We rent unattended food kiosks to shopping centres, cinemas and fairs, where the public treats them roughly.
We want a soft-serve ice cream vending kiosk, built by a maker of sheet-metal catering equipment.

1. Volume is 200 a year, at a middle price. There is no budget for moulds or press dies, and a small crew assembles by hand.
2. The customer pays by coin or card, picks from three sauces and three dry toppings, and gets a finished cup within 60 s.
3. It uses our 170 mL paper cup: rim 74 mm, foot 52 mm, height 62 mm, nesting pitch 7 mm, packed in stacks of 48. A full cup weighs up to 0.3 kg.
4. One refill gives at least 12 L of mix and 150 cups.
5. One attendant refills the mix in 10 minutes without lifting it overhead. All that the mix touches is rinsed in place or taken out by hand without tools.
6. Mix is stored below 5 °C and served at about -6 °C.
7. Limits are 1350 mm wide, 1050 mm deep, 2150 mm high and 400 kg empty. It rolls between sites and stands level on arrival.
8. Supply is 220 V single phase, 1500 W.
9. A customer's hand can't reach the outlets or any driven part behind the pickup place. Anything that closes near a hand pushes with at most 50 N.
10. Opening a service door stops exposed motion within 3 s, while cooling runs on. On a stop or a power cut the ice cream outlet shuts.
11. Front doors stay shut under a 300 N pull at a corner.
12. It meets IEC 60335-2-75 and food-contact rules.

# The design

**What governs the design**

Four cases set the sizes: a frozen cylinder that stalls its beater, a customer's hand in the pickup place, a power cut in mid-draw, and a pull at a door's corner. The full cup is only 3 N, so the arm is sized for hands and stiffness.

**Moving the cup**

1. *One arm that lifts and swings.* The spout lies 380 mm behind the doors' face and the pickup place 97 mm, with 217 mm between them sideways. A straight track would need a second horizontal axis. An arm of 225 mm reach covers both distances in one turn, with cups at +75°, spout 0°, sauce -30°, toppings -65° and pickup -105°.

2. *Lift on a screw under the deck.* A belt would drop the arm in a power cut. On a Tr12x3 screw the thread's slope is 3/(π × 10.5) = 0.09, below the friction of bronze on steel, so it holds without a brake. About 3 kg moves, or 30 N, against 100 N rated. At 60 mm/s the screw turns at 1200 rpm; 100 N then asks about 0.16 N m at 30 % efficiency. The motor holds 1.26 N m at rest, but its torque at speed needs a test. Of the lift, only a square aluminium mast passes the deck, inside a collar 20 mm high.

3. *Swing drive with brake.* Motor and gearhead give 0.45 × 20 × 0.9 = 8.1 N m. The brake matters more: 0.4 × 20 / 0.225 = 36 N held at the cup. At the pickup place an acetal rest stands 1.5 mm under the pocket and takes a leaning hand.

**Freezing and drawing**

4. *Horizontal cylinder under a gravity hopper.* The bore is 85 mm and 277 mm long. The spun bowl holds 0.111 m² × 126 mm = 14 L. Its rim is 1700 mm up, too high to pour into, so a 2 L/min pump lifts mix from a can on the floor. The same pump rinses the bowl through a spray head.

5. *Beater drive folded back by a belt.* The reducer ends at 859 mm and the back panel stands at 916 mm, so a 215 mm motor can't sit in line. It lies below and beside, with a belt of 100/63 and a 5:1 reducer: 1400 / 7.9 = 176 rpm and about 27 N m. A current relay trips at 36 N m, which puts about 35 MPa into the beater's 17 mm square.

6. *One compressor.* A second would add 580 W to a supply that is already full. A diverter valve feeds either the cylinder's coil or the hopper's. A regulator keeps the hopper's coil boiling at -2 °C, so the floor doesn't freeze the mix.

7. *Self-locking draw valve.* A 400 N push rod moves an acetal piston 28 mm. At 0.5 bar the mix pushes with at most 23 N; the rest is for seals and stiff ice cream. Closing takes 1.9 s at 20 W, or 38 J; all 24 V loads together ask 240 × 1.9 = 456 J of the buffer module's 1 kJ, so a power cut still ends with a shut valve. The piston stops 2 mm above the star cap. That tolerates the limit switch's scatter, but leaves a little mix outside the seal, which warms above 5 °C between sales. The cap pulls off by hand for washing; a purge or a washing interval has to be set before release.

**Cups, sauces and toppings**

8. *Five-tube turret.* One column of 150 cups would be 62 + 149 × 7 = 1105 mm high, with only 623 mm between separator and roof. Four waiting tubes of 48 give 192 cups, besides the stack in use. The tubes are only 210 mm long: a 391 mm stack passes the 412 mm above them.

9. *Four scrolls part the cups.* A 92-tooth ring keeps them in step from one gearmotor, one turn a cup.

10. *Sauces from below, toppings from above.* Peristaltic pumps keep sauce inside hoses. Three augers share one acetal block, which comes off with two hand screws.

**Keeping hands out**

11. *Two barriers.* A shutter alone would open the whole chamber. Here a steel gate closes the back of the pickup box before the clear shutter rises. The gate's sensor powers the shutter's bolt through a relay of its own; if only the main board read it, a fault there could free the shutter with the gate open. While the shutter is up, a safety relay cuts lift, swing and the gate's step signal, and the gate's motor holds it shut. On a stop or power cut it lets go, and a thread slope of 8/(π × 7) = 0.36 doesn't lock: the gate needs a spring latch, which isn't in the model yet. The arm's slot in the box's side is 23 mm high, enough for fingers, so a curved shield on the arm stands behind it at the pickup place. The shutter's motor is held to 0.3 A and the gate's to 0.5 A, which can still push with about 61 N.

12. *Doors as frames.* Tubes of 35 x 25 x 1.5 stiffen the door edges. The lower door has locks at 1000 and 280 mm. A 300 N pull at its bottom corner loads the lower one with 300 × 1159 / 1070 × 867 / 720 = 391 N.

13. *Stop circuit.* Door, hatch and back sensors drop the stepper drives at once and the other guarded loads after 2.5 s, which leaves time to shut the valve. Compressor and guarded fan run on. With the freezer door off, its own switch keeps the beater dead, whatever the service key does.

**Making 200 a year**

- Frame: S235 tube, sawn, drilled and welded on a 3 mm plinth. Skins: 1.5 mm DC01, laser-cut and bent, with the 60 mm roof edge rolled; powder-coated.
- Outer sheet edges are broken 0.3 mm by hand on the flat blank. That costs labour, but the sheets are too large to tumble.
- Chamber sheets, hopper and cylinder: 304; the corners of deck and drip trays are closed by TIG. The cylinder is honed after welding, so no step is left at the seams.
- Valve, freezer door, guides and scrapers: acetal, turned or milled. Lift and arm: 6061.
- Scrolls and the arm's shield: printed PA12, because helical wedges and a thin curved wall would be slow to mill.
- Bought: compressor, condenser, motors, reducer, linear guide, pumps, payment units, touch computer, locks, levelling casters and the step for washing, which isn't in the model yet.

**Cables and hoses**

- The mains switchgear sits under one cover behind the lower door; small drives run on 24 V.
- Door leads cross the hinges in slack loops. The swing motor's leads hang in a loop that takes up the 200 mm lift.
- Sauce hoses have a 10 mm bore. Both drip trays drain to a 21 L can with a float switch.

**Assembly and service**

1. Weld and coat the cabinet; fit casters, window and side hatch.
2. Fit dispensing wall, deck, side panes and shelf.
3. Build the lift aside, bolt it in, lower the mast through the deck and clamp on the arm with its shield.
4. Fit the power panel.
5. Braze, leak-test and foam the freezer; slide it in from behind, then add motor and belt.
6. Fit beater, piston and freezer door from the front. They come out again by a pin and four hand nuts.
7. Fit the condensing unit, braze its lines, evacuate and charge; then fit the cup, sauce and topping stations, the pickup box and the main board.
8. Drop the doors on their pins while open; close the back.

**Check against the brief**

| Need | Verdict |
|---|---|
| 200 a year, no moulds or dies | Met |
| Middle price | Not costed |
| Coin or card, three sauces, three toppings | Met |
| 60 s a cup | To be tested; the moves take about 20 s, the rest is for flow |
| Cup of 0.3 kg | Met: 3 N × 225 mm loads the arm with 675 × 6 / (18 × 12²) = 1.6 MPa, and the lift with 30 of its 100 N |
| 12 L, 150 cups | Met: 14 L, 192 |
| Refill in 10 min | 7 min of pumping at rated flow; doors and hose have 3 min, to be timed |
| Washing without tools | Met for access, though scrubbing the fixed hopper needs a step; one with a wide foot and a handrail against falls is to come with the kiosk; how well the rinse cleans is to be tested |
| Below 5 °C, served at -6 °C | Not met yet for the little mix left outside the valve's seal, which needs the purge or washing interval; the rest is to be tested |
| Size | Met: about 1195 mm wide with casters turned out, 932 deep, 1935 high |
| Rolls, stands level | Met for load: 4 × 250 kg for about 400 kg full; what slope the feet level out has to be worked out |
| 400 kg | 320 to 350 kg estimated; to be weighed |
| 1500 W | To be measured, with a limit in the main board. Everything at full load would ask 790 + 580 + 40 + 240 = 1650 W, before the 24 V supply's own loss of about 30 W. So the board switches off compressor and fan once the beater's motor takes 550 W from the supply. With them on, that makes at most 550 + 580 + 40 + 240 + 30 = 1440 W; without them, 790 × 36 / 27 + 240 + 30 = about 1320 W just before the beater's relay trips. The compressor then rests as long as its maker asks before it restarts; whether the ice cream stays at -6 °C meanwhile is to be tested. The 60 W to spare rest on estimates; if they don't hold, the 550 W must be set lower |
| Hands kept out | Not met yet: on a stop or power cut with the shutter up, a hand can push the gate open until it has its latch. Two relays keep the drives from opening gate and shutter together, whatever the main board does. The shield on the arm leaves 131.3 - 129.5 = 1.8 mm to the box's side, and 131.3 - 129.5 × sin 75° = 6.2 mm at its back end. The slot stays open by 6 mm before the arm and by 9.5 mm under it, where the shield stands up to 13 mm behind. The shield is held only at the arm: a finger that pushes with 20 N, 50 mm from there, loads its root with 20 × 50 × 6 / (12.5 × 3²) = 53 MPa, about what printed PA12 bears, so the root must become thicker or steel. These gaps and the shield's strength are to be tested |
| 50 N | Not met yet at the gate: 0.5 A gives 92 N before friction, so 46 N if the screw loses half, but 61 N at a friction of 0.15. The current must come down to about 0.3 A, or 37 N. The gate should move only behind a shut shutter; that push, whether it then runs freely and whether it stays shut against a hand are to be tested; the shutter is to be tested, at 28 to 37 N of drive plus 4 N of weight |
| Stop within 3 s, outlet shuts | 2.5 s and 1.9 s by design; to be tested |
| 300 N at a corner | To be tested; the upper door has a single lock, so its twist has to be worked out, and the cams' bending too |
| Rough use | Not shown; blows on the acrylic panes and the screen are to be tested |
| Standards | To be tested |

design.py (build123d, millimetres) builds the pieces and their assembly, and ends with product, the parts list, where each made piece names the folder of its shop programs. Its other words: bodies: what moves as one, the first standing still; joins: how the copies of a body hold; joints: a tree, each at 0 in the pose drawn; stops: copies that meet at the end of a range; couples: gears, screws, belts and cables; followers: pushed along until they touch; cables: drawn only; order: each copy with the way it comes from, and how far; show: about six seconds of the product at work; carries: the load of its use; yearly: how many are made in a year; spec: the ratings, loads, sizes and flows of such a product; drives: what moves each axis; tools: tool points with their payload; unit: two parts of one bought reducer or screw. Part 1 of 7:

FILE: design.py
"""Soft-serve vending kiosk: cabinet, freezer, cup, sauce and topping stations, and a lift-and-swing arm.
x runs from the doors' face to the back, the window and the hatch lie toward -y."""
import math
from functools import cache

from build123d import *


X, Y, Z, O = Vector(1, 0, 0), Vector(0, 1, 0), Vector(0, 0, 1), Vector(0, 0, 0)
CUT = Mode.SUBTRACT
PITCH = {3: 0.5, 4: 0.7, 5: 0.8, 6: 1, 8: 1.25}
CLEAR = {3: 3.4, 4: 4.5, 5: 5.5, 6: 6.6, 8: 9}
CLINCH_HOLE = {5: 6.4, 6: 8.7}
MAGNET, MAGNET_HOLE = 5, 5.2
PILOT, SHEET_CLEAR = 3.3, 5  # for tapping screws 4.2


def polar(r, angle, z=0):
    return Vector(r * math.cos(math.radians(angle)), r * math.sin(math.radians(angle)), z)


def ring(r, count, z=0, first=0):
    return [polar(r, first + 360 * k / count, z) for k in range(count)]


def pair(v, about=0):
    return about - v, about + v


def square(a, b, z=0):
    return [Vector(x, y, z) for x in pair(a / 2) for y in pair(b / 2)]


# ---- Cabinet
DEPTH, TOP, ROOF_R = 921.5, 1935, 60
HALF, SKIN, ROOF_HALF = 575, 1.5, 475  # half the width, sheet gauge and roof seam
EDGE_BREAK = 0.3  # on the cut edges of the outer sheets, before coating
CASTER_H, CASTER_PLATE, CASTER_HOLES, WHEEL_D, TRAIL, FOOT_X = 82, 5, 58, 50, 44, -2
CASTER_X, CASTER_Y, CASTER_TURN = pair(386, DEPTH / 2), pair(HALF - 47), (-25, 25)
PAD_W, PAD_T, PLINTH_H, PLINTH_T = 90, 8, 40, 3
FLOOR = CASTER_H + PAD_T + PLINTH_H
DOOR_T, GAP, SEAM = 43, 3, 1110
FRONT, INNER = DOOR_T + GAP, HALF - SKIN
TUBE, TUBE_WALL, HEADER_H, BACK = 40, 2, 60, 916  # welded frame
BAY, POST_TOP = INNER - TUBE, TOP - SKIN - HEADER_H
TABLE, TABLE_END, STRINGER_Y, LEG_X = 1100, 850, (-150, 290), 620
RAIL_Z = (640, TABLE - TUBE / 2)
SHIM = 3  # dispensing wall and power panel are so much lower than their openings in the frame
WINDOW = Vector(DEPTH / 2, -HALF, 1251)
WINDOW_W, WINDOW_H, WINDOW_FOOT, WINDOW_KNEE, WINDOW_R, BORDER = 630, 548, 504, 170, (110, 50, 120), 48
CROSSBAR, RIM_T, PANE_T, FRAME_T, RIM_PROUD = (250, 336), 12, 4, 2, 4
WINDOW_STUDS = [(s * x, z) for x, z in ((134, 526), (293, 410), (188, 293), (284, 150), (134, 22)) for s in (-1, 1)]
HATCH = Vector(321, -HALF, 234)
HATCH_W, HATCH_H, HATCH_GAP, HATCH_LOCK = 505, 1000, 2.5, Vector(31, 0, 500)
HATCH_T, PIVOT_IN, PIVOT_WASHER, SILL, SILL_T, SILL_EYE = 18, 10, 1.6, 25, 3, 14
PIVOT_X = HATCH_W - HATCH_GAP - PIVOT_IN
LOCK_D, LOCK_HOLE, LOCK_FLATS, LOCK_GRIP, LOCK_SQUARE, CAM_T = 28, 19, 16, 23.5, 8, 4  # standard cam lock cut-out, 19 x 16
JAMB_Y, TAPE_T, BUFFER_L = LOCK_GRIP - SKIN, 6, 19.5  # a shut cam squeezes the hatch's tape by 2 and a door's buffer by 0.5
LOCK_Y, LOCK_Z, DOOR_EYE = 89 - HALF, (1000, 1500, 280), Vector(0, 22, -48)  # the lower door is locked near both corners
STRIKE_Z = (-95, -3)  # a strike's foot and the knee of its ramp, from the lock's axis
HINGE, HINGE_D, HINGE_L, HINGE_PIN, LEAF = Vector(DOOR_T + GAP / 2, HALF + 9, 0), 12, 40, (8, 20), (30, 3)
HINGE_Z = (280, 960, 1240, 1740)
STILE_DEEP, STILE_W, STILE_END, DOOR_LANE = 35, 25, 2, 532  # tubes inside the doors' edges, and the leads' way beside them
RIB_Y, RIB_T, RIB_DEEP, DOG_X, DOG_PLAY, RIB_WAY = (-88, 200), 3, 38, 70, 2, Vector(22, 0, 1826)
GASKET = (8, 12, 3)  # wide, thick and squeezed
BACK_SEAM, BACK_SCREW_Z = 1000, (170, 565, 960, 1040, 1430, 1820)
BACK_TAB, BACK_EYES = Vector(BACK - 27, -BAY, BACK_SEAM), [Vector(0, 20, z) for z in pair(45)]
REAR_HATCH, REAR_OPENING, REAR_LAP, REAR_T = Vector(BACK + SKIN, 0, 1771), (500, 200), 15, 3  # behind the hopper
REAR_JAMB, REAR_EYE, REAR_LOCK_Y = REAR_HATCH - (SKIN, REAR_OPENING[0] / 2, 0), Vector(0, 15, 60), 42 - REAR_OPENING[0] / 2
REAR_HINGE, REAR_HINGE_L = REAR_HATCH + (5, REAR_OPENING[0] / 2 + REAR_LAP + 5, 0), 200
VENT_Y, VENT_Z, COLLAR_T, GLAND = (-340, 350), 310, 24, Vector(760, 440, FLOOR)

# ---- Serving chamber
FACE, LINER_HALF, LINER_LIP, CHEEK, DECK_LIP, DECK_JOINT = 430, BAY - 2.5, 36, 140, 20, 2
WALL_X, DECK, SHELF_T = FACE - SKIN, TABLE + SKIN, 3
WALL_SCREW_X, HEADER_SCREW_Y, DECK_SCREW_X, SHELF_SCREW_X = 450, (-450, -240, 240, 450), (110, 175), (500, 835)
GROMMET_HOLE, CABLE_COLLAR, MAST_COLLAR = 25, 40, 80
WALL_GROMMETS = {"cups": (330, 1200), "augers": (-345, 1554), "top": (300, 1700), **{f"sauce {k + 1}": (-315 + 35 * k, 1425) for k in range(3)}}
DECK_GROMMET, GATE_GROMMET = Vector(110, 505, TABLE), Vector(290, -480, TABLE)
FILL_SIZE, FILL_Z, FILL_LAP, FILL_BOLTS = (440, 158), 1779, (20, 8), pair(231)
SIDE_PANE, CHEEK_SCREWS, POST_SCREW_Z = Vector(FRONT + 8, LINER_HALF - SKIN, TABLE + CHEEK - 26), [(x, TABLE + CHEEK - 12) for x in (150, 390)], (1330, 1800)
STOP, SERVICE, BUTTON_D = Vector(WALL_X, -470, 1545), Vector(WALL_X, -410, 1545), 22
TRAY, TRAY_SIZE, DRAIN = Vector(316, -100, DECK), (208, 340, 14), Vector(0, 30, 0)
GUARD_X, GUARD_NOSE, GUARD_HALF, GUARD_H, GUARD_T, GUARD_SLOT = (54, 190), 12, 84, 250, 2, (48, 42, 65)
GUARD_SCREWS, CHEEK_SCREW, REST_H = [(100, -98), (170, -98)], (93, 98), 22
GATE, GATE_W, GATE_H, GATE_T, GATE_TRAVEL = Vector(GUARD_X[1] + GUARD_T, -287, 1222.5), 180, 211, 2, 170  # the middle of its run, on its frame's back
GATE_RUN, GATE_OPENING, GATE_TRACK_Z, GATE_TRACK_T, GATE_LUG = GATE_W + GATE_TRAVEL, (7, -102, 78), 112, 9, 4
GATE_STUDS, GATE_EYE, GATE_SPINDLE = (-150, 0, 150), Vector(0, GATE_RUN / 2 - 6, 90), Vector(26, -GATE_RUN / 2 - 13, 0)
LAMP, LAMP_HOLES, UV_LAMP, UV_HOLES = Vector(WALL_SCREW_X - TUBE / 2, 0, POST_TOP + HEADER_H / 2), 780, Vector(WALL_X, 125, 1470), 170
BACK_TOP_SCREWS = [Vector(BACK + SKIN, y, LAMP.Z) for y in pair(LAMP_HOLES / 2)]
REAR_TRAY, REAR_TRAY_SIZE, REAR_DRAIN = Vector(650, -42, TABLE + SHELF_T), (286, 250, 20), Vector(-60, -28, 0)
CAN, CAN_D, CAN_H, CAN_NECK, CAN_HOSES = Vector(TRAY.X + 14, TRAY.Y + DRAIN.Y, FLOOR), 280, 410, 80, pair(14)

# ---- Arm
SWING, REACH, LIFT_TRAVEL = Vector(155, 0, 0), 225, 200
STATION = {"cups": 75, "spout": 0, "sauce": -30, "topping": -65, "pickup": -105}
NEMA23, NEMA23_HOLES, NEMA23_PILOT, NEMA23_L, NEMA23_SHAFT = 57, 47.14, 38.1, 56, 21  # NEMA 23 face
NEMA17, NEMA17_HOLES, NEMA17_PILOT = 42, 31, 22  # NEMA 17 face
LIFT_X, LIFT_T, LIFT_PLATE_Y, LIFT_PLATE_Z, LIFT_BOLT_Y = FRONT + TUBE, 10, (-45, 100), (620, 1096), (-30, 20)
GUIDE_Z, GUIDE_L, GUIDE_PITCH, GUIDE_H, BLOCK_HOLES = 905, 320, 40, 16, (25, 20)  # MGN15 rail and blocks
CARRIAGE, CARRIAGE_T, CARRIAGE_H, BLOCK_Z = Vector(LIFT_X + LIFT_T + GUIDE_H, 0, 810), 8, 100, pair(25)
LEAD, LIFT_LEAD = Vector(136, 68, 0), 3
LEAD_THREAD, LEAD_END_D = (14, 30), 6  # the bearing nut's M8 thread, from the screw's shoulder, and the drive end that the nut passes over
LEAD_REACH = LEAD.X - LIFT_X - LIFT_T
BEARING_Z, BEARING_BLOCK_T, BEARING_BOLT, RETAINER_BOLT = (750, 1070), 16, 22, 18
LIFT_MOTOR_Z, MOTOR_BLOCK_T, MOTOR_BOLT = 682, 12, 14
NUT_BLOCK_T, NUT_BOLT, FLANGE_BOLT, HOME = 16, 15, 13, Vector(-20, 10, 0)
MAST, MAST_WALL, MAST_TOP, SEAT_D, SEAT_T = 70, 2, 1144, 110, 6
MAST_FOOT = CARRIAGE.Z - CARRIAGE_H / 2
MAST_BOLTS = [(y, z) for y in pair(24) for z in pair(35)]
BLOCK_BOLTS = [(y, z) for mid in BLOCK_Z for y in pair(BLOCK_HOLES[0] / 2) for z in pair(BLOCK_HOLES[1] / 2, mid)]
GUIDE_BOLTS = [GUIDE_PITCH * (k - 3.5) for k in range(8)]
FORK_R, FORK_ANGLE, FORK_HOLES, SEAT_WAYS = 42, 165, 19, [Vector(-30.7, y, 0) for y in pair(6)]
SWING_PILOT, SWING_BOLTS, SWING_SHAFT, SWING_KEY, SWING_SHOULDER, SWING_L = 26, ring(17, 4, first=45), 10, 3, 9, (52, 150)  # face of a size 42 planetary gearhead
SWING_KEYWAY = SWING_SHAFT / 2 + 1.4
ARM, ARM_T, ARM_W, ARM_TAIL, CLAMP_X = SWING + Z * (MAST_TOP + SWING_SHOULDER), 12, 22, 19, -10.5
PIN_D, PIN_L, STOP_R, SLIT_END = 6, 12, 46.5, 13
STOP_ANGLE = math.degrees(math.asin((ARM_W + PIN_D) / 2 / STOP_R))
STOP_PINS = [polar(STOP_R, STATION["cups"] + STOP_ANGLE), polar(STOP_R, STATION["pickup"] - STOP_ANGLE)]
POCKET_D, POCKET_Z, CAP_BOLT_X, CAP_TOP, EYE_X, EYE_HOLES = 76, -28, (22, 42), 24, REACH - 56, 14
SHIELD_R, SHIELD_TURN, SHIELD_Z, SHIELD_FOOT, SHIELD_BOLTS = (126.5, 129.5), (-8.5, 30), (-12.5, 16.5), 5, [(108, 6), (119, 6)]  # turns 1.8 clear of the pickup cheek
CUP_H, CUP_FOOT, CUP_MOUTH, CUP_RIM, RIM_H, CUP_PITCH, CUPS = 62, 52, 68, 74, 3, 7, 48

# ---- Freezer, with x from the head plate's face and z from the cylinder's axis
FREEZER = Vector(FACE, 0, 1480)
BARREL_D, BARREL_BORE, BARREL_SEAM, BORE_END, BORE_R, HEAD_T = 90, 85, 270, 277, 5, 7.7  # the head plate is faced from 8
HEAD_BOLTS, DOOR_STUDS = [(y, z) for y in pair(76) for z in pair(76)], [(y, z) for y in pair(50) for z in pair(50)]
DRAW_BOLTS, COVER_BOLTS = [(y, 95) for y in pair(30)], [(y, z) for y in pair(65) for z in (130, 190)]
DOOR_SWITCH, SWITCH_T, SWITCH_BOLTS, DOOR_MAGNET_X = Vector(-SKIN, 70, 0), 13, [Vector(0, 8, z) for z in pair(11)], -8
CAP_X, HOUSING_D, HOUSING_L, TIE_PCD, STAND_T, REDUCER_L = 296, 88, 70, 74, 3, 60
STAND_X = CAP_X + HOUSING_L
REDUCER_X = STAND_X + STAND_T
SOCKET_X, SOCKET_L, THRUST_X = 301, 60, 334
PULLEY_X, PULLEY_L, PULLEY_D, GROOVE_Z, REDUCTION = REDUCER_X + REDUCER_L + 5, 27, (100, 63), 8, 5
STAND_BOLTS = [(26, y) for y in pair(35)]
MOTOR_H, MOTOR_FEET = 71, [(x, y) for x in (-45, -135) for y in pair(56)]  # IEC 71 B3 feet
MOTOR, TAKE_UP = Vector(FACE + REDUCER_X + REDUCER_L, 175, TABLE + SHELF_T + MOTOR_H), 32  # the centres close by 15 and open by 17
BELT_RUN = Vector(0, MOTOR.Y, MOTOR.Z - FREEZER.Z)
BELT_PLATE, BELT_COVER, SPACER_L = FREEZER + X * (REDUCER_X + REDUCER_L), (470, 132), 35
REDUCER_BOLTS, BELT_FOOT_BOLTS, BELT_SPACERS = pair(24), [(-19, y) for y in (88, 250)], [BELT_RUN.normalized() * s for s in (100, 240)]
HOPPER, HOPPER_D, HOPPER_H, HOPPER_R, NECK_X, NECK_D, NECK_Z = Vector(218, 0, 75), 380, 145, 20, 248, 25, 42.6  # 14 litres stand 17 under the rim
LID, LID_T, LID_DIP, FULL, FEED_TUBE_L, FEED_SPIGOT = HOPPER + Z * HOPPER_H, 1, 5, Vector(60, 110, 0), 134, 20
AGITATOR, LEVEL = Vector(165, 72, -105), Vector(245, -85, HOPPER.Z + SKIN)
POST_D, POST_WALL, STIR_D, STIR_FLATS, STIR_SCREW_Z, SLEEVE_D, BLADE_R = 18, 2, 12, 9, 13, 22, 80
STIR_BUSH_D, STIR_BUSH_L, STIR_BUSH_SEAT, STIR_BUSH_PRESS = 15, 12, 13, 0.05  # flanged plain bearing 12 x 15 x 12, in a seat of H7
FLANGE_D, FLANGE_T, STIR_PLATE_T, STIR_BOLTS = 64, 4, 3, [Y * y for y in pair(25)]
POST_Z, POST_END = STIR_PLATE_T + FLANGE_T, LID.Z + 5 - AGITATOR.Z  # above the agitator motor's face, as are the next three
STIR_SEAT, STIR_TOP, BLADE_Z = POST_END + 2.5, POST_END + 9, HOPPER.Z + 6 - AGITATOR.Z
PIPE_D, PIPE_WALL, PIPE_R, COIL_X, COIL_PITCH, COIL_TURNS, TAIL_Z, LINE_Z = 10, 1, 20, 24, 11, 18, -110, -122
COIL_R, COIL_END, COIL_LEAD, LOOP_Z = (BARREL_D + PIPE_D) / 2, COIL_X + COIL_PITCH * COIL_TURNS, 30, HOPPER.Z - PIPE_D / 2
VALVE, EXPANSION, REGULATOR = Vector(272, -130, LINE_Z), Vector(230, -130, LINE_Z), Vector(160, -108, LINE_Z)
FITTING = TAIL_Z - LINE_Z  # from a fitting's centre to the floor of its sockets
INLET, TEE = Vector(COIL_X, -COIL_R, COIL_LEAD + FITTING), Vector(COIL_END, -COIL_R, LINE_Z)
FEED_LINE = [EXPANSION + Z * FITTING, (EXPANSION.X, EXPANSION.Y, INLET.Z), (INLET.X, EXPANSION.Y, INLET.Z), INLET - Y * FITTING]
HOPPER_LOOP = [VALVE + Z * FITTING, *[(x, y, LOOP_Z) for x, y in ((VALVE.X, VALVE.Y), (122, VALVE.Y), (122, 120), (335, 120), (335, -100), (280, -100), (280, 75), (215, 75), (215, REGULATOR.Y), (REGULATOR.X, REGULATOR.Y))],
               REGULATOR + Z * FITTING]
RETURN_LINE = [REGULATOR + Y * FITTING, (REGULATOR.X, TEE.Y, LINE_Z), TEE - X * FITTING]
CASE_X, CASE_Z, CASE_HALF, CASE_T = (HEAD_T, CAP_X - 3, 425), (-80, 54, LID.Z - 7), 210, 1  # front, step and back; floor, step and top
PROBES, WELL_D, WELL_PLUG_L = [Vector(88, -80, HOPPER.Z), Vector(NECK_X, 0, -BARREL_D / 2)], 20, 25
WELLS = [Vector(p.X, p.Y, CASE_Z[0]) for p in (*PROBES, LEVEL)]
CASE_HOLES, CASE_HOLE_D = [Vector(p.X, p.Y, CASE_Z[0]) for p in (VALVE, EXPANSION, REGULATOR, TEE, Vector(100, 60))], 16  # four for pipes, one to pour through
HEAD_W, HEAD_L, PISTON_X, PISTON_BORE, PORT_Z, PORT_D, DRAW_TRAVEL = 130, 70, SWING.X + REACH - FACE, 24, -26.5, 18, 28
PORT_WAY, PORT_L = -X.rotate(Axis.Y, -32), 53  # the port slopes down to the foot of the valve
GULLY_D, GULLY_L, VALVE_MOUTH, VALVE_LEAD = 12, 13, 26, 30
GULLY_Z = (GULLY_D - BARREL_BORE) / 2
NOSE_D, NOSE_Z, NOSE_GROOVE, SPOUT_D, SPOUT_H, SPOUT_T, SPOUT_SLIT = 30, -78, (8, 12), 33, 11, 2, 3
SPOUT_BORE, SPOUT_BEAD = NOSE_D + 0.2, NOSE_D - 0.6
PISTON_GAP = 2  # the shut piston stands clear of the spout, wherever the push rod's limit switch stops it
PISTON_D, PISTON_Z, PIN_Z, PUSH_Z, PUSH_BOLT, DRAW_T = PISTON_BORE - 0.15, (NOSE_Z + PISTON_GAP, 90), 82, 125, 30, 5
FORK_W, FORK_DEEP, PUSH_H, COVER_HALF = 11.5, 16, 78, 52
THROAT, THROAT_Z = 20, -63
PISTON_RINGS = {THROAT: -72, PISTON_BORE: -28}
SHAFT_D, STUB_D, KEY_W, SPIDER_X, SPIDER_T, END_FLOAT = 22, 16, 5, (27, 99, 189, 261), 5, 0.8
DRIVE_SQUARE, DRIVE_L, DRIVE_PLAY, SEAL_D, SEAL_GROOVE = 17, 20, 0.2, 20, (-6, -1.3)  # the groove of a V-ring V-20A, from the bore's end
PUSHER_X, PUSHER_T = SPIDER_X[0] - 4, 3
SCRAPER_X, SCRAPER_T, SCRAPER_L, SCRAPER_SLOT, NOTCH, NOTCH_DEEP = (27, 40.6), 10, 76, 8.8, (4, 16), 4
FLIGHT_X, FLIGHT_R, FLIGHT_D, FLIGHT_L, PADDLE_X, PADDLE_W, PADDLE_T = 26.5, 37, 8, 240, (71.5, 146.5, 221.5), 50, 4
PADDLE_TURN = [360 * (x - FLIGHT_X) / FLIGHT_L - 90 for x in PADDLE_X]  # midway between the two flights
SPIDER_TURN = [360 * (x + SPIDER_T / 2 - FLIGHT_X) / FLIGHT_L for x in SPIDER_X]  # where the flights pass

# ---- Condensing unit
COMPRESSOR, MOUNT_H, COMPRESSOR_FEET = Vector(720, 120, FLOOR), 20, (100, 230)
CONDENSER, CONDENSER_SIZE, CONDENSER_FEET, FAN_Z, FAN_HOLES = Vector(865, -340, FLOOR), (70, 360, 350), (86, 300), 180, 300
LAGGING_D, BUSH_L, PIPE_RAIL, PIPE_RAIL_T, CLIP_BOLTS = 28, 24, Vector(BACK - TUBE, 0, 780), 2, pair(24)
LINE_X, PROCESS_TUBE = PIPE_RAIL.X + LAGGING_D / 2, Vector(812, 120, 320)
LINE_CLIPS = [Vector(LINE_X, y, PIPE_RAIL.Z) for y in (TEE.Y, VALVE.Y)]
ACCUMULATOR, ACCUMULATOR_H, ACCUMULATOR_FEET = Vector(755, -62, FLOOR), 260, [X * x for x in pair(52)]
SUCTION_TEE, BYPASS_REACH, BYPASS_ANGLE = Vector(LINE_X, TEE.Y, 545), 64, 110
BYPASS = SUCTION_TEE + polar(BYPASS_REACH, BYPASS_ANGLE)
DISCHARGE_TEE = Vector(BYPASS.X, BYPASS.Y, 440)
SUCTION_LINE = [FREEZER + TEE + X * FITTING, (LINE_X, TEE.Y, FREEZER.Z + LINE_Z), SUCTION_TEE + Z * FITTING]
ACCUMULATOR_LINE = [SUCTION_TEE - Z * FITTING, (LINE_X, TEE.Y, 360), Vector(812, TEE.Y, 360)]
COMPRESSOR_LINE = [Vector(812, TEE.Y, 200), (LINE_X, TEE.Y, 200), (LINE_X, 90, 200), (LINE_X, 90, 320), Vector(812, 90, 320)]
LAGGING = [[LINE_CLIPS[0] + Z * BUSH_L / 2, SUCTION_LINE[1], SUCTION_LINE[0] + X * 11], [LINE_CLIPS[0] - Z * BUSH_L / 2, ACCUMULATOR_LINE[1], ACCUMULATOR_LINE[2] + X * 11],
           [COMPRESSOR_LINE[0] + X * 11, *COMPRESSOR_LINE[1:-1], COMPRESSOR_LINE[-1] + X * 11]]
DISCHARGE_LINE = [(812, 150, 260), (BYPASS.X, 150, 260), (BYPASS.X, 150, DISCHARGE_TEE.Z), DISCHARGE_TEE + Y * FITTING]
CONDENSER_LINE = [DISCHARGE_TEE - Y * FITTING, (BYPASS.X, -100, DISCHARGE_TEE.Z), (823, -100, DISCHARGE_TEE.Z)]
LIQUID_LINE = [(840, VALVE.Y, 180), (LINE_X, VALVE.Y, 180), (LINE_X, VALVE.Y, FREEZER.Z + LINE_Z), FREEZER + VALVE + X * 92]
DRIER_PORT = Vector(-16, 0, 41)

# ---- Cup, topping and sauce stations
GEARMOTOR_D, GEARMOTOR_L, GEARMOTOR_HOLES, GEARMOTOR_BOSS, GEARMOTOR_SHAFT, GEARMOTOR_FLATS = 37, 57, 31, 12, 6, 4
DROP, CUP_PLATE_T, CUP_PLATE_X, CUP_PLATE_Y = SWING + polar(REACH, STATION["cups"], 1310), 3, -125, (-75, 232)
CUP_WALL_BOLTS, CUP_FOOT_BOLTS = [(y, -24) for y in (-30, 190)], [(x, CUP_PLATE_Y[1] + 20) for x in (-90, 170)]
SEPARATOR_W, SEPARATOR_H, SEPARATOR_BOLTS = 144, 40, square(20, 124)
MODULE, RING_TEETH, PINION_TEETH, BACKLASH, GEAR_Z, GEAR_W, LEDGE_Z = 1, 92, 26, 0.2, -35, 14, -13
SCROLL_D, SCROLL_CORE, KNIFE_Z, WEDGE_DROP, WEDGE_ARC, MARK_Z, LOBE_X, SCROLL_CONE = 49, 43, (-8.6, -7.2), 10, 160, -12, 85, 3
SCROLLS = ring(MODULE * (RING_TEETH + PINION_TEETH) / 2, 4, first=45)
SEPARATOR_MOTOR_BOLTS = [SCROLLS[0] + p for p in ring(GEARMOTOR_HOLES / 2, 2, first=135)]
SEPARATOR_MOTOR_SEAT = GEAR_Z - 3.5  # the screws' heads lie under the pinion
SEPARATOR_EYES = [Vector(SEPARATOR_W / 2, 0, MARK_Z), Vector(LOBE_X, SCROLLS[0].Y, MARK_Z)]
TURRET_R, TUBES, CUP_TUBE_D, CUP_TUBE_L, DISC_Z, DISC_T, INDEX_R = 95, 5, 80, 210, (16, 196), 6, 150  # a whole stack passes between the tubes and the roof
TURRET, TURRET_MARKS, HUB_PINS, GLIDE_PADS = DROP + Y * TURRET_R, ring(INDEX_R - 10, TUBES, first=36), ring(16, 2), ring(INDEX_R, 4, first=45)
TURRET_EYE = Y * TURRET_R + TURRET_MARKS[0]
DETENTS, DETENT_HOLE, BALL_D, PLUNGER_D, PLUNGER_L = ring(INDEX_R, TUBES), 6, 8, 12, 26
BALL_DIP = BALL_D / 2 - math.sqrt(BALL_D ** 2 - DETENT_HOLE ** 2) / 2
TOPPING, AUGER_Y = Vector(358, polar(REACH, STATION["topping"]).Y, 1525), (-70, 0, 70)
TOPPING_L, TOPPING_HALF, TOPPING_Z, AUGER_BORE, CANISTER_D, CANISTER_L, CANISTER_SEAT = 90, 105, (-20, 30), 24, 60, 230, 14
TOPPING_BOLTS, HAND_SCREWS, FLAP_Z = [(y, z) for y in pair(80) for z in pair(54)], [(y, 10) for y in pair(35)], 36
AUGER_R, AUGER_WIRE, AUGER_PITCH, AUGER_TURNS, FLAP_BOLTS = 8.75, 4.5, 17, 4, pair(8)
CHUTE, CHUTE_DEEP, CHUTE_SPOUT = [(100, -20), (9.5, -135)], 35, (40, 25, 43)
SAUCE, SAUCE_T, NOZZLE_X, SAUCE_BOLTS = SWING + polar(REACH, STATION["sauce"], 1375), 3, (-20, 0, 20), [(y, -26) for y in pair(15)]
RACK, BOTTLE_X, RACK_HALF, PUMP_Z, PUMP_HOLES, RACK_BOLTS = Vector(515, -460, FLOOR), (-120, 0, 120), 65, 430, 56, [(x, 40) for x in pair(60)]
HOSE_D, HOSE_BORE, NOZZLE_BORE = 14, 10, 6  # 3 mL/s of a sauce of 3 Pa s ask 1.2 bar of the pump
NOZZLE_H, VALVE_H, BARB_L, PUMP_PORTS = 14, 13, 18, [Vector(0, y, 14) for y in pair(24)]
FILL_PUMP, FILL_PUMP_H, FILL_PUMP_FEET, FILL_PORTS = Vector(FRONT + TUBE / 2, -230, RAIL_Z[0] + TUBE / 2), 92, pair(57), pair(28)
WASH_CAN, SPRAY, SPRAY_NECK = Vector(205, -330, FLOOR), FREEZER + LID - Z * LID_DIP, 9

# ---- Front doors
UPPER_Z, LOWER_Z = (SEAM + GAP / 2, TOP), (FLOOR + GAP, SEAM - GAP / 2)
PICKUP, PICKUP_SIZE = Vector(SKIN, polar(REACH, STATION["pickup"]).Y, 1235), (150, 200)
SHUTTER_Z, SHUTTER_W, SHUTTER_H, SHUTTER_T, SHUTTER_TRAVEL, SHUTTER_LEAD = 1125, 214, 250, 6, 210, 8
TRACK_PLAY, TRACK_Y, TRACK_T, TRACK_Z = 0.5, SHUTTER_W / 2 + 7.5, 24, SHUTTER_Z + (SHUTTER_H + SHUTTER_TRAVEL) / 2
TRACK_STUDS, TRACK_EYES = (-180, 0, 180), [(-15.5, z) for z in pair((SHUTTER_H + SHUTTER_TRAVEL) / 2 - 10)]
SHUTTER_X, SHUTTER_MARKS = SKIN + TRACK_PLAY, [(TRACK_Y + y, TRACK_Z + z - raised) for (y, z), raised in zip(TRACK_EYES, (0, SHUTTER_TRAVEL))]
SHUTTER_MARKS.append((-SHUTTER_MARKS[0][0], SHUTTER_MARKS[0][1]))  # for the arm's safety relay
BOLT_D, BOLT_TRAVEL = 5, 7
BOLT = Vector(SKIN + TRACK_T, PICKUP.Y - SHUTTER_MARKS[0][0], SHUTTER_Z + SHUTTER_H + BOLT_D / 2 + 1)
SPINDLE_NUT_Z, LUG_BOLTS = SHUTTER_Z + SHUTTER_H + 9, [(y, SHUTTER_Z + SHUTTER_H - 10) for y in pair(16)]
SPINDLE = Vector(28, PICKUP.Y, SPINDLE_NUT_Z + SHUTTER_TRAVEL + 21)
SPINDLE_STUDS = [(y, 26) for y in pair(34)]
VIEW, VIEW_SIZE, VIEW_LAP = Vector(SKIN, 57, 1485), (220, 580), 28
VIEW_STUDS = [(y, z) for y in pair((VIEW_SIZE[0] + VIEW_LAP) / 2) for z in (-255, -85, 85, 255)]
SCREEN, SCREEN_SIZE, SCREEN_STUDS = Vector(SKIN, 375, 1400), (270, 478), [(y, z) for y in pair(158) for z in pair(200)]
COIN, READER, PAY_HOLE, PAY_BOLT = Vector(0, -390, 950), Vector(0, PICKUP.Y, 950), (52, 102), 60
COIN_BOX, COIN_BOX_SIZE, COIN_BOX_LIP, COIN_BOX_STUDS = Vector(SKIN, COIN.Y, 735), (136, 134, 40), 8, [(y, 28) for y in pair(40)]
CASH_BOX, CASH_BOX_H = COIN_BOX + (72, 0, 1), 110
COIN_CHUTE, COIN_CHUTE_SIZE = CASH_BOX + Z * (CASH_BOX_H + COIN_BOX_LIP), (60, 15, 45.5)
COIN_BRACKET, COIN_BRACKET_STUDS = Vector(SKIN, COIN.Y + COIN_CHUTE_SIZE[1] / 2, 870), (Y * 14, Y * 36)

# ---- Electrics
PANEL, PANEL_W, PANEL_T, PANEL_LIP, PANEL_BOLT_X, PANEL_BOLT_Y = Vector(300, 340, FLOOR), 380, 1.5, 32, 19, pair(140)
PANEL_H, PANEL_GROMMETS = TABLE - TUBE - SHIM - FLOOR, [Vector(0, y, 250) for y in (-125, 60, 115)]
DIN_Z, DIN_L, DIN_BOLT, DIN_W, DIN_H = (380, 590), 340, 160, 35, 7.5  # EN 60715 top-hat rail
# Rail units: rail, place along it, and width, height and depth
UNITS = {"terminals": (0, 115, (42, 56, 48)), "switch": (0, 70, (36, 82, 70)), "breaker": (0, 27, (36, 82, 70)), "filter": (0, -21, (45, 90, 70)), "compressor": (0, -73, (45, 77, 90)), "beater": (0, -125, (45, 77, 90)),
         "supply": (1, 115, (63, 125, 118)), "safety": (1, 60, (22.5, 100, 115)), "arm": (1, 30, (22.5, 100, 115)), "drives": (1, -12, (45, 77, 90)), "buffer": (1, -78, (63, 125, 118)), "load": (1, -132, (22.5, 82, 70)), "gate": (1, -147, (6.2, 80, 94))}
PLUG, RISER, PUMP_LANE = Vector(BACK - 6, 300, 18), Vector(490, 131, 1038), 550
DRIVER_Y, DRIVER_Z, DRIVER_SIZES = (-130, -60, 10, 85), 790, [(75, 34, 112)] * 2 + [(55, 21, 79)] * 2  # deep, wide, between the holes
MAINS_COVER, MAINS_COVER_SIZE = Vector(-60, 0, 465), (372, 490)
MAINS_COVER_BOLTS = [Vector(0, y, MAINS_COVER.Z + z) for y in pair(165) for z in pair(225)]
BOARD, BOARD_SIZE, BOARD_HOLES, BOARD_T = Vector(WALL_X + 10, 370, 1600), (200, 130), [(x, y) for x in (-95, 0, 95) for y in pair(60)], 1.6
OUTPUTS = ("push rod", "pump 1", "pump 2", "pump 3", "auger 1", "auger 2", "auger 3", "separator", "turret", "uv", "beater", "agitator", "bolt", "interlock", "cooling", "light", "diverter", "fill")
SENSOR_INPUTS, CONTACT_INPUTS, ANALOG_INPUTS = ("level", "lift home", "swing home", "cup", "stack", "turn", "index", "shut", "open", "closed", "full"), ("safe", "pressure", "waste", "mains"), ("hopper", "barrel", "load")
STEP_OUTPUTS = ("lift", "swing", "shutter", "gate")
SOCKETS = {**{name: (-86 + 9.5 * k, 49) for k, name in enumerate(OUTPUTS)}, **{name: (-90 + 11 * k, -49) for k, name in enumerate(SENSOR_INPUTS)},
           **{name: (31 + 8.6 * k, -49) for k, name in enumerate(CONTACT_INPUTS + ANALOG_INPUTS)},
           **{name: (-90, 25 - 15 * k) for k, name in enumerate(STEP_OUTPUTS)}, "supply": (88, 16), "mdb": (89, -2), "serial": (89, -22)}
EARTH = {"panel": (PANEL + (0, 160, 280), -X), "frame": (Vector(250, 500, FLOOR), Z), "lower door": (Vector(SKIN, 480, 420), X),
         "upper door": (Vector(SKIN, 480, 1720), X), "hatch": (HATCH + (440, PIVOT_IN + 1, HATCH_GAP + SKIN), Z), "rear frame": (Vector(700, 500, FLOOR), Z),
         "deck": (Vector(400, 505, TABLE), -Z), "wall": (Vector(FACE, 480, 1160), X), "lower back": (Vector(BACK, 480, 600), -X), "upper back": (Vector(BACK, 480, 1100), -X),
         "bond": (PANEL + (0, 160, 170), -X), "rear hatch": (REAR_HATCH + (0, 200, 60), -X)}
EARTH_SHEET = {**dict.fromkeys(EARTH, SKIN), "frame": PLINTH_T, "rear frame": PLINTH_T, "rear hatch": REAR_T}
LUGS, LUG_T = {**dict.fromkeys(EARTH, 1), "rear frame": 4, "bond": 3, "upper back": 2}, 2  # the cord's earth has the panel's stud to itself
PLINTH_NUTS = [CONDENSER + p for p in square(*CONDENSER_FEET)] + [RACK + p for p in RACK_BOLTS] + [PANEL + (PANEL_BOLT_X, y) for y in PANEL_BOLT_Y] + [ACCUMULATOR + p for p in ACCUMULATOR_FEET]
SHELF_NUTS = {"stand": [Vector(FACE + STAND_X + x, y, TABLE) for x, y in STAND_BOLTS], "belt": [Vector(BELT_PLATE.X + x, y, TABLE) for x, y in BELT_FOOT_BOLTS]}


# ======== Features that many pieces share

def at(point, way=Z, spin=0):
    """A place whose z points along way. For a level way its y points up."""
    way = Vector(way)
    return Plane(point, x_dir=X if abs(way.Z) > 0.99 else Z.cross(way), z_dir=way).location * Rot(0, 0, spin)


def block(xs, ys, zs, mode=Mode.ADD):
    with Locations((sum(xs) / 2, sum(ys) / 2, sum(zs) / 2)):
        Box(abs(xs[1] - xs[0]), abs(ys[1] - ys[0]), abs(zs[1] - zs[0]), mode=mode)


def bosses(points, way, d, length, mode=Mode.ADD):
    with Locations(*[at(p, way) for p in points]):
        Cylinder(d / 2, length, align=(Align.CENTER, Align.CENTER, Align.MIN), mode=mode)


def holes(points, way, d, depth):
    bosses(points, way, d, depth, CUT)


def drilled(points, way, d, depth):
    """Blind holes that end in the drill's point."""
    holes(points, way, d, depth)
    with Locations(*[at(Vector(p) + way * depth, way) for p in points]):
        Cone(d / 2, 0, 0.3 * d, align=(Align.CENTER, Align.CENTER, Align.MIN), mode=CUT)


def tapped(points, way, d, depth):
    """Blind threads, drilled three pitches deeper."""
    drilled(points, way, d - PITCH[d], depth + 3 * PITCH[d])
    holes(points, way, d, depth)


def earth_hole(name, origin):  # for a clinch stud
    point, way = EARTH[name]
    holes([point - origin], -way, 4, PLINTH_T)


def outline(plane, corners, r=0):
    with BuildSketch(plane) as sketch:
        with BuildLine():
            Polyline(*corners, close=True)
        make_face()
        if r:
            fillet(sketch.vertices(), r)
    return sketch.sketch


def half_section(*corners):
    """A turned profile, as (diameter, z)."""
    return outline(Plane.XZ, [(d / 2, z) for d, z in corners])


def panes(plane, centres, w, h, r):
    with BuildSketch(plane) as sketch:
        with Locations(*centres):
            RectangleRounded(w, h, r)
    return sketch.sketch


def strip(plane, corners, t, r=None):
    """The section of folded sheet: one face runs through the corners, the metal lies to its left, r is the inside radius."""
    near = [Vector(*c) for c in corners]
    left = [Z.cross((b - a).normalized()) for a, b in zip(near, near[1:])]
    far = [p + (m + n) * (t / (1 + m.dot(n))) for p, m, n in zip(near, [left[0], *left], [*left, left[-1]])]
    with BuildSketch(plane) as sketch:
        with BuildLine():
            Polyline(*near, *far[::-1], close=True)
        make_face()
        for k in range(1, len(near) - 1):
            inside, outside = (far[k], near[k]) if left[k - 1].cross(left[k]).Z > 0 else (near[k], far[k])
            for corner, radius in ((inside, r or t), (outside, (r or t) + t)):
                fillet(sketch.vertices().sort_by_distance(corner)[0], radius)
    return sketch.sketch


def pan(plane, length, width, high, t, sides=None):
    """A sheet with four flanges along the plane's normal; the corners close to 0.5 over a relief. The two along its length may have a height of their own.
    It gives the places of the four reliefs."""
    for along, span, run, ear, h in ((plane.x_dir, length, width, width / 2, high), (plane.y_dir, width, length, length / 2 - t - 0.5, sides or high)):
        across = Plane(plane.origin, x_dir=along, z_dir=along.cross(plane.z_dir))
        extrude(strip(across, [(-span / 2, h), (-span / 2, 0), (span / 2, 0), (span / 2, h)], t), run / 2 - 2 * t, both=True)
        for a, b in ((-span / 2, t - span / 2), (span / 2 - t, span / 2)):
            extrude(outline(across, [(a, 2 * t), (b, 2 * t), (b, h), (a, h)]), ear, both=True)
    return [plane.from_local_coords(p) for p in square(length - 2 * t, width - 2 * t, t)]


def break_edges(part, t, size, reliefs=()):
    """Chamfers both sides of the cut edges of a sheet t thick. Corner reliefs, and the round holes that fasteners fill, stay square."""
    if size:
        cuts = part.faces().filter_by(lambda face: 2 * face.area < t * sum(edge.length for edge in face.edges()))
        sides = set((part.faces() - cuts).edges())
        chamfer([edge for edge in cuts.edges() if edge in sides and not edge.is_closed and all((edge.center() - p).length > 2 * t for p in reliefs)], size)


def box_section(plane, w, h, wall):
    with BuildSketch(plane) as sketch:
        Rectangle(w, h)
        Rectangle(w - 2 * wall, h - 2 * wall, mode=CUT)
    return sketch.sketch


def annulus(plane, d, bore=0):
    with BuildSketch(plane) as sketch:
        Circle(d / 2)
        if bore:
            Circle(bore / 2, mode=CUT)
    return sketch.sketch


def lobed(plane, d, count, bite):
    """The outline of a knob or thumb wheel."""
    with BuildSketch(plane) as sketch:
        Circle(d / 2)
        with PolarLocations(d / 2 + bite / 6, count, 180 / count):
            Circle(bite / 2, mode=CUT)
    return sketch.sketch


def hexagon(plane, flats):
    with BuildSketch(plane) as sketch:
        RegularPolygon(flats / 2, 6, major_radius=False)
    return sketch.sketch


def lock_section(plane, play=0.2):
    with BuildSketch(plane) as sketch:
        Circle((LOCK_HOLE + play) / 2)
        Rectangle(LOCK_FLATS + play, 2 * LOCK_HOLE, mode=Mode.INTERSECT)
    return sketch.sketch


def gear(plane, teeth, first=0):
    """Involute teeth of 20 degrees; the first tooth stands at that angle."""
    pitch = MODULE * teeth / 2
    base, tip, root = pitch * math.cos(math.radians(20)), pitch + MODULE, pitch - 1.25 * MODULE
    involute = lambda r: math.tan(math.acos(min(base / r, 1))) - math.acos(min(base / r, 1))
    half = lambda r: math.degrees((math.pi * MODULE / 2 - BACKLASH) / (2 * pitch) + involute(pitch) - involute(r))
    with BuildLine() as tooth:
        for side in (-1, 1):
            ThreePointArc(*[polar(r, side * half(r)) for r in (max(base, root), pitch, tip)])
            if base > root:
                Line(*[polar(r, side * half(r)) for r in (root, base)])
        Line(polar(tip, -half(tip)), polar(tip, half(tip)))
        Line(polar(root, half(root)), polar(root, 360 / teeth - half(root)))
    return plane * Face(Wire([Rot(0, 0, first + 360 * k / teeth) * edge for k in range(teeth) for edge in tooth.edges()]))


def window_outline(grow):
    """The side window's shape, so much larger than the blue frame."""
    w, foot = WINDOW_W / 2, WINDOW_FOOT / 2
    with BuildSketch(Plane.XZ) as sketch:
        Polygon((-foot, 0), (foot, 0), (w, WINDOW_KNEE), (w, WINDOW_H), (-w, WINDOW_H), (-w, WINDOW_KNEE), align=None)
        if grow:
            offset(amount=grow, kind=Kind.INTERSECTION)
        low, knee, high = ([v.center() for v in level] for level in sketch.vertices().group_by(Axis.Y))
        for corners, r in zip((high, low, knee), WINDOW_R):
            fillet([sketch.vertices().sort_by_distance(c)[0] for c in corners], r + grow)
    return sketch.sketch


def window_openings(border):
    """The two lights, above and below the crossbar."""
    with BuildSketch(Plane.XZ) as sketch:
        add(Plane.XZ.to_local_coords(window_outline(-border)))
        with Locations((0, sum(CROSSBAR) / 2)):
            Rectangle(WINDOW_W, CROSSBAR[1] - CROSSBAR[0] - 2 * (BORDER - border), mode=CUT)
    return sketch.sketch


def tube(d, bore, length):
    with BuildPart() as part:
        extrude(annulus(Plane.XY, d, bore), length)
    return part.part


def pipe(corners, d=PIPE_D, bore=PIPE_D - 2 * PIPE_WALL):
    """Bent tube, with its origin at its first end."""
    points = [Vector(c) - Vector(corners[0]) for c in corners]
    with BuildPart() as part:
        with BuildLine() as path:
            FilletPolyline(*points, radius=PIPE_R)
        sweep(annulus(Plane(O, z_dir=points[1]), d, bore), path.wire())
    return part.part


# ======== Cabinet

def make_plinth(broken=EDGE_BREAK):
    with BuildPart() as part:
        reliefs = pan(Plane((DEPTH / 2, 0, 0), x_dir=Y, z_dir=-Z), 2 * HALF, DEPTH, PLINTH_H, PLINTH_T)
        # For clinch nuts, the cord's gland and two earth studs
        holes([p - Z * FLOOR for p in PLINTH_NUTS], -Z, CLINCH_HOLE[5], PLINTH_T)
        holes([COMPRESSOR + p for p in square(*COMPRESSOR_FEET, -FLOOR)], -Z, CLINCH_HOLE[6], PLINTH_T)
        holes([GLAND - Z * FLOOR], -Z, 16.5, PLINTH_T)
        earth_hole("frame", Z * FLOOR)
        earth_hole("rear frame", Z * FLOOR)
        break_edges(part, PLINTH_T, broken, reliefs)
    return part.part


def make_bearer():
    w, h = PAD_W / 2 + 8, PLINTH_H - PLINTH_T
    with BuildPart() as part:
        extrude(strip(Plane.XZ, [(-w, h), (-w, 0), (w, 0), (w, h)], PLINTH_T), HALF - 7, both=True)
    return part.part


def make_caster_pad():
    with BuildPart() as part:
        extrude(panes(Plane.XY, [O], PAD_W, PAD_W, 6), PAD_T)
        holes(square(CASTER_HOLES, CASTER_HOLES), Z, 6, PAD_T)
    return part.part


def make_front_post():
    with BuildPart() as part:
        extrude(box_section(Plane.XY, TUBE, TUBE, TUBE_WALL), POST_TOP - FLOOR)
        holes([(0, TUBE / 2, 40)], -Y, 6, TUBE_WALL)  # vent
        holes([(0, TUBE / 2, z - FLOOR) for z in POST_SCREW_Z], -Y, PILOT, TUBE_WALL)
    return part.part


def make_rear_post():
    with BuildPart() as part:
        extrude(box_section(Plane.XY, TUBE, TUBE, TUBE_WALL), POST_TOP - FLOOR)
        holes([(TUBE / 2, 0, z - FLOOR) for z in BACK_SCREW_Z], -X, PILOT, TUBE_WALL)
        holes([(-TUBE / 2, 0, PIPE_RAIL.Z - FLOOR)], X, PILOT, TUBE_WALL)
    return part.part


def make_header():  # mitred to clear the roof's round edges
    with BuildPart() as part:
        extrude(box_section(Plane.XZ, TUBE, HEADER_H, TUBE_WALL), INNER, both=True)
        for side in (-1, 1):
            split(bisect_by=Plane((0, side * (INNER - HEADER_H / 2), 0), z_dir=(0, -side, -1)))
        holes([(0, y, -HEADER_H / 2) for y in HEADER_SCREW_Y], Z, PILOT, TUBE_WALL)
        holes([(-TUBE / 2, y, 0) for y in pair(LAMP_HOLES / 2)], X, PILOT, TUBE_WALL)
    return part.part


def make_cross_rail():
    with BuildPart() as part:
        extrude(box_section(Plane.XZ, TUBE, TUBE, TUBE_WALL), BAY, both=True)
        holes([(TUBE / 2, y, 0) for y in LIFT_BOLT_Y], -X, CLEAR[6], TUBE_WALL)
        holes([(-TUBE / 2, y, 0) for y in LIFT_BOLT_Y], X, 13, TUBE_WALL)  # the lift's screws and their driver pass here
        holes([(0, FILL_PUMP.Y + y, TUBE / 2) for y in FILL_PUMP_FEET], -Z, PILOT, TUBE_WALL)
    return part.part


def make_stringer():
    with BuildPart() as part:
        extrude(box_section(Plane.YZ, TUBE, TUBE, TUBE_WALL), TABLE_END - LIFT_X)
        holes([(x - LIFT_X, 0, TUBE / 2) for x in (*DECK_SCREW_X, WALL_SCREW_X, *SHELF_SCREW_X)], -Z, PILOT, TUBE_WALL)
        holes([(PANEL.X + PANEL_BOLT_X - LIFT_X, 0, -TUBE / 2)], Z, PILOT, TUBE_WALL)
    return part.part


def make_leg():
    with BuildPart() as part:
        extrude(box_section(Plane.XY, TUBE, TUBE, TUBE_WALL), TABLE - TUBE - FLOOR)
        holes([(TUBE / 2, 0, 40)], -X, 6, TUBE_WALL)  # vent
    return part.part


def wall_section(side):
    """A side wall from its foot over the rolled edge to the roof's seam."""
    corners = [(0, 0), (0, TOP - FLOOR), (side * (ROOF_HALF - HALF), TOP - FLOOR)]
    return strip(Plane.YZ, corners[::side], SKIN, ROOF_R - SKIN)

def make_window_wall(broken=EDGE_BREAK):
    foot = Vector(FRONT, -HALF, FLOOR)
    hatch = HATCH - foot
    with BuildPart() as part:
        extrude(wall_section(-1), DEPTH - FRONT, dir=X)
        extrude(Pos(WINDOW - foot) * window_openings(BORDER - 6), SKIN, dir=Y, mode=CUT)
        holes([WINDOW - foot + (x, 0, z) for x, z in WINDOW_STUDS], Y, SHEET_CLEAR, SKIN)
        extrude(panes(Plane.XZ, [(hatch.X + HATCH_W / 2, hatch.Z + HATCH_H / 2)], HATCH_W, HATCH_H, 1), SKIN, dir=Y, mode=CUT)
        break_edges(part, SKIN, broken)
    return part.part


def make_plain_wall(broken=EDGE_BREAK):
    with BuildPart() as part:
        extrude(wall_section(1), DEPTH - FRONT, dir=X)
        break_edges(part, SKIN, broken)
    return part.part


def make_roof(broken=EDGE_BREAK):
    with BuildPart() as part:
        block((0, DEPTH - FRONT), pair(ROOF_HALF), (-SKIN, 0))
        break_edges(part, SKIN, broken)
    return part.part


def make_lower_back(broken=EDGE_BREAK):
    high = BACK_SEAM - 1 - FLOOR
    with BuildPart() as part:
        block((0, SKIN), pair(INNER - 1.5), (2, high - 5))
        extrude(strip(Plane.XZ, [(SKIN, high - 20), (SKIN, high), (-18, high)], SKIN), BAY - 4, both=True)
        block((-18, -9), pair(20, TEE.Y), (high - SKIN, high), CUT)  # clears the lagged suction line
        slots = [(y + 105 * i, VENT_Z - FLOOR + 16 * k) for y in VENT_Y for i in (-1, 0, 1) for k in range(-9, 10)]
        with BuildSketch(Plane.YZ):
            with Locations(*slots):
                SlotOverall(95, 8)
        extrude(amount=SKIN, mode=CUT)
        holes([(0, y, z - FLOOR) for y in pair(BAY + TUBE / 2) for z in BACK_SCREW_Z[:3]], X, SHEET_CLEAR, SKIN)
        earth_hole("lower back", Vector(BACK, 0, FLOOR))
        break_edges(part, SKIN, broken)
    return part.part


def make_air_collar():  # squeezed by a third between condenser and back, so that no hot air returns
    w, high = CONDENSER_SIZE[1] / 2, CONDENSER_SIZE[2]
    with BuildPart() as part:
        block((-COLLAR_T, 0), pair(w), (3, high))
        block((-COLLAR_T, 0), pair(w - 20), (0, high - 20), CUT)
    return part.part


def make_upper_back(broken=EDGE_BREAK):
    with BuildPart() as part:
        block((0, SKIN), pair(INNER - 1.5), (5, TOP - 3 - BACK_SEAM))
        fillet(part.edges().filter_by(Axis.X).group_by(Axis.Z)[-1], ROOF_R - 3)
        extrude(strip(Plane.XZ, [(-18, 0), (SKIN, 0), (SKIN, 20)], SKIN), BAY - 4, both=True)
        block((-18, -9), pair(20, TEE.Y), (0, SKIN), CUT)  # clears the lagged suction line
        holes([(0, y, z - BACK_SEAM) for y in pair(BAY + TUBE / 2) for z in BACK_SCREW_Z[3:]], X, SHEET_CLEAR, SKIN)
        holes([p - (BACK, 0, BACK_SEAM) for p in BACK_TOP_SCREWS], -X, SHEET_CLEAR, SKIN)
        extrude(panes(Plane.YZ, [(0, REAR_HATCH.Z - BACK_SEAM)], *REAR_OPENING, 6), SKIN, mode=CUT)
        earth_hole("upper back", Vector(BACK, 0, BACK_SEAM))
        break_edges(part, SKIN, broken)
    return part.part


def make_rear_hatch(broken=EDGE_BREAK):  # the hopper lies 80 behind it, to be looked into and scrubbed
    with BuildPart() as part:
        extrude(panes(Plane.YZ, [O], *[v + 2 * REAR_LAP for v in REAR_OPENING], 8), REAR_T)
        extrude(lock_section(Plane(at(Y * REAR_LOCK_Y, X))), REAR_T, mode=CUT)
        earth_hole("rear hatch", REAR_HATCH)
        break_edges(part, REAR_T, broken)
    return part.part


def make_rear_jamb():  # the cam turns behind it, and it carries the rear hatch's sensor
    step = SKIN + 2 * REAR_T - LOCK_GRIP
    with BuildPart() as part:
        extrude(strip(Plane.XY, [(0, -30), (0, 0), (step, 0), (step, 26)], REAR_T), REAR_OPENING[1] / 2 - 5, both=True)
        holes([REAR_EYE], -X, 8, LOCK_GRIP)
    return part.part


def make_back_tab():  # carries a sensor for each back
    with BuildPart() as part:
        block((0, 3), (0, 34), pair(60))
        fillet(part.edges().filter_by(Axis.X).group_by(Axis.Y)[-1], 5)
        holes(BACK_EYES, X, 8, 3)
    return part.part


def make_window_frame(broken=EDGE_BREAK):
    with BuildPart() as part:
        extrude(window_outline(0), FRAME_T, dir=-Y)
        extrude(window_openings(BORDER), FRAME_T, dir=-Y, mode=CUT)
        holes([(x, 0, z) for x, z in WINDOW_STUDS], -Y, 4, FRAME_T)
        break_edges(part, FRAME_T, broken)
    return part.part


def make_window_pane():
    with BuildPart() as part:
        extrude(window_outline(0), PANE_T, dir=-Y)
        holes([(x, 0, z) for x, z in WINDOW_STUDS], -Y, 7, PANE_T)  # room to expand
    return part.part


def make_window_rim():
    with BuildPart() as part:
        extrude(window_outline(RIM_PROUD), RIM_T, dir=-Y)
        extrude(window_openings(BORDER - 6), RIM_T, dir=-Y, mode=CUT)
        holes([(x, 0, z) for x, z in WINDOW_STUDS], -Y, 12, RIM_T)
    return part.part


def make_hatch(broken=EDGE_BREAK):
    with BuildPart() as part:
        reliefs = pan(Plane((HATCH_W / 2, 0, HATCH_H / 2), x_dir=Z, z_dir=Y), HATCH_H - 2 * HATCH_GAP, HATCH_W - 2 * HATCH_GAP, HATCH_T, SKIN)
        extrude(lock_section(Plane(at(HATCH_LOCK, Y))), SKIN, mode=CUT)
        holes([(PIVOT_X, PIVOT_IN, 0)], Z, 6.3, HATCH_H)  # pivots
        earth_hole("hatch", HATCH)
        break_edges(part, SKIN, broken, reliefs)
    return part.part


def make_hatch_sill():  # sill and lintel are one piece, so each end has a pivot hole
    with BuildPart() as part:
        extrude(outline(Plane.YZ, [(0, 0), (SILL, 0), (SILL, SILL_T), (SILL_T, SILL_T), (SILL_T, SILL), (0, SILL)]), HATCH_W / 2 - HATCH_GAP, both=True)
        holes([(x, PIVOT_IN - SKIN, 0) for x in pair(PIVOT_X - HATCH_W / 2)], Z, PIN_D, SILL_T)
        holes([Y * SILL_EYE], Z, 8, SILL_T)
    return part.part


def make_hatch_jamb():  # the hatch shuts on its foam tape and the cam turns behind it
    with BuildPart() as part:
        extrude(strip(Plane.XY, [(-28, SKIN), (-4, SKIN), (-4, JAMB_Y), (11, JAMB_Y)], SKIN), HATCH_H / 2 - 10, both=True)
    return part.part


def make_lock_cam():
    with BuildPart() as part:
        with BuildSketch():
            with Locations((9.5, 0)):
                SlotOverall(41, 22)
            Rectangle(LOCK_SQUARE + 0.2, LOCK_SQUARE + 0.2, mode=CUT)
        extrude(amount=-CAM_T)
    return part.part


def make_strike():  # carries the door's buffer and sensor
    knee = Vector(LOCK_GRIP, STRIKE_Z[1])
    top = knee.Y - 3
    with BuildPart() as part:
        extrude(strip(Plane.XY.offset(top), [(LOCK_GRIP - 3, 34), (LOCK_GRIP - 3, 0), (FRONT + 30, 0)], 3), top - STRIKE_Z[0], dir=-Z)
        extrude(strip(Plane.XZ.offset(-8), [(LOCK_GRIP, top - 2), knee, knee + polar(15, 120)], 3), 26, dir=Y)  # the cam runs down this ramp and draws the door in
        holes([DOOR_EYE + X * LOCK_GRIP], -X, 8, 3)
    return part.part


def make_hinge_pin():
    d, length = HINGE_PIN
    with BuildPart() as part:
        revolve(half_section((0, -HINGE_L), (HINGE_D - 4, -HINGE_L), (HINGE_D, 2 - HINGE_L), (HINGE_D, 0), (d - 0.2, 0), (d - 0.2, length - 1), (d - 2.2, length), (0, length)), Axis.Z)
    return part.part


def make_hinge_socket():
    with BuildPart() as part:
        revolve(half_section((0, 0), (HINGE_D, 0), (HINGE_D, HINGE_L - 2), (HINGE_D - 4, HINGE_L), (0, HINGE_L)), Axis.Z)
        drilled([O], Z, HINGE_PIN[0], HINGE_PIN[1] + 2)
    return part.part


def make_hinge_leaf():
    with BuildPart() as part:
        extrude(panes(Plane.XZ, [O], LEAF[0], HINGE_L - 8, 1), LEAF[1], dir=Y)
    return part.part
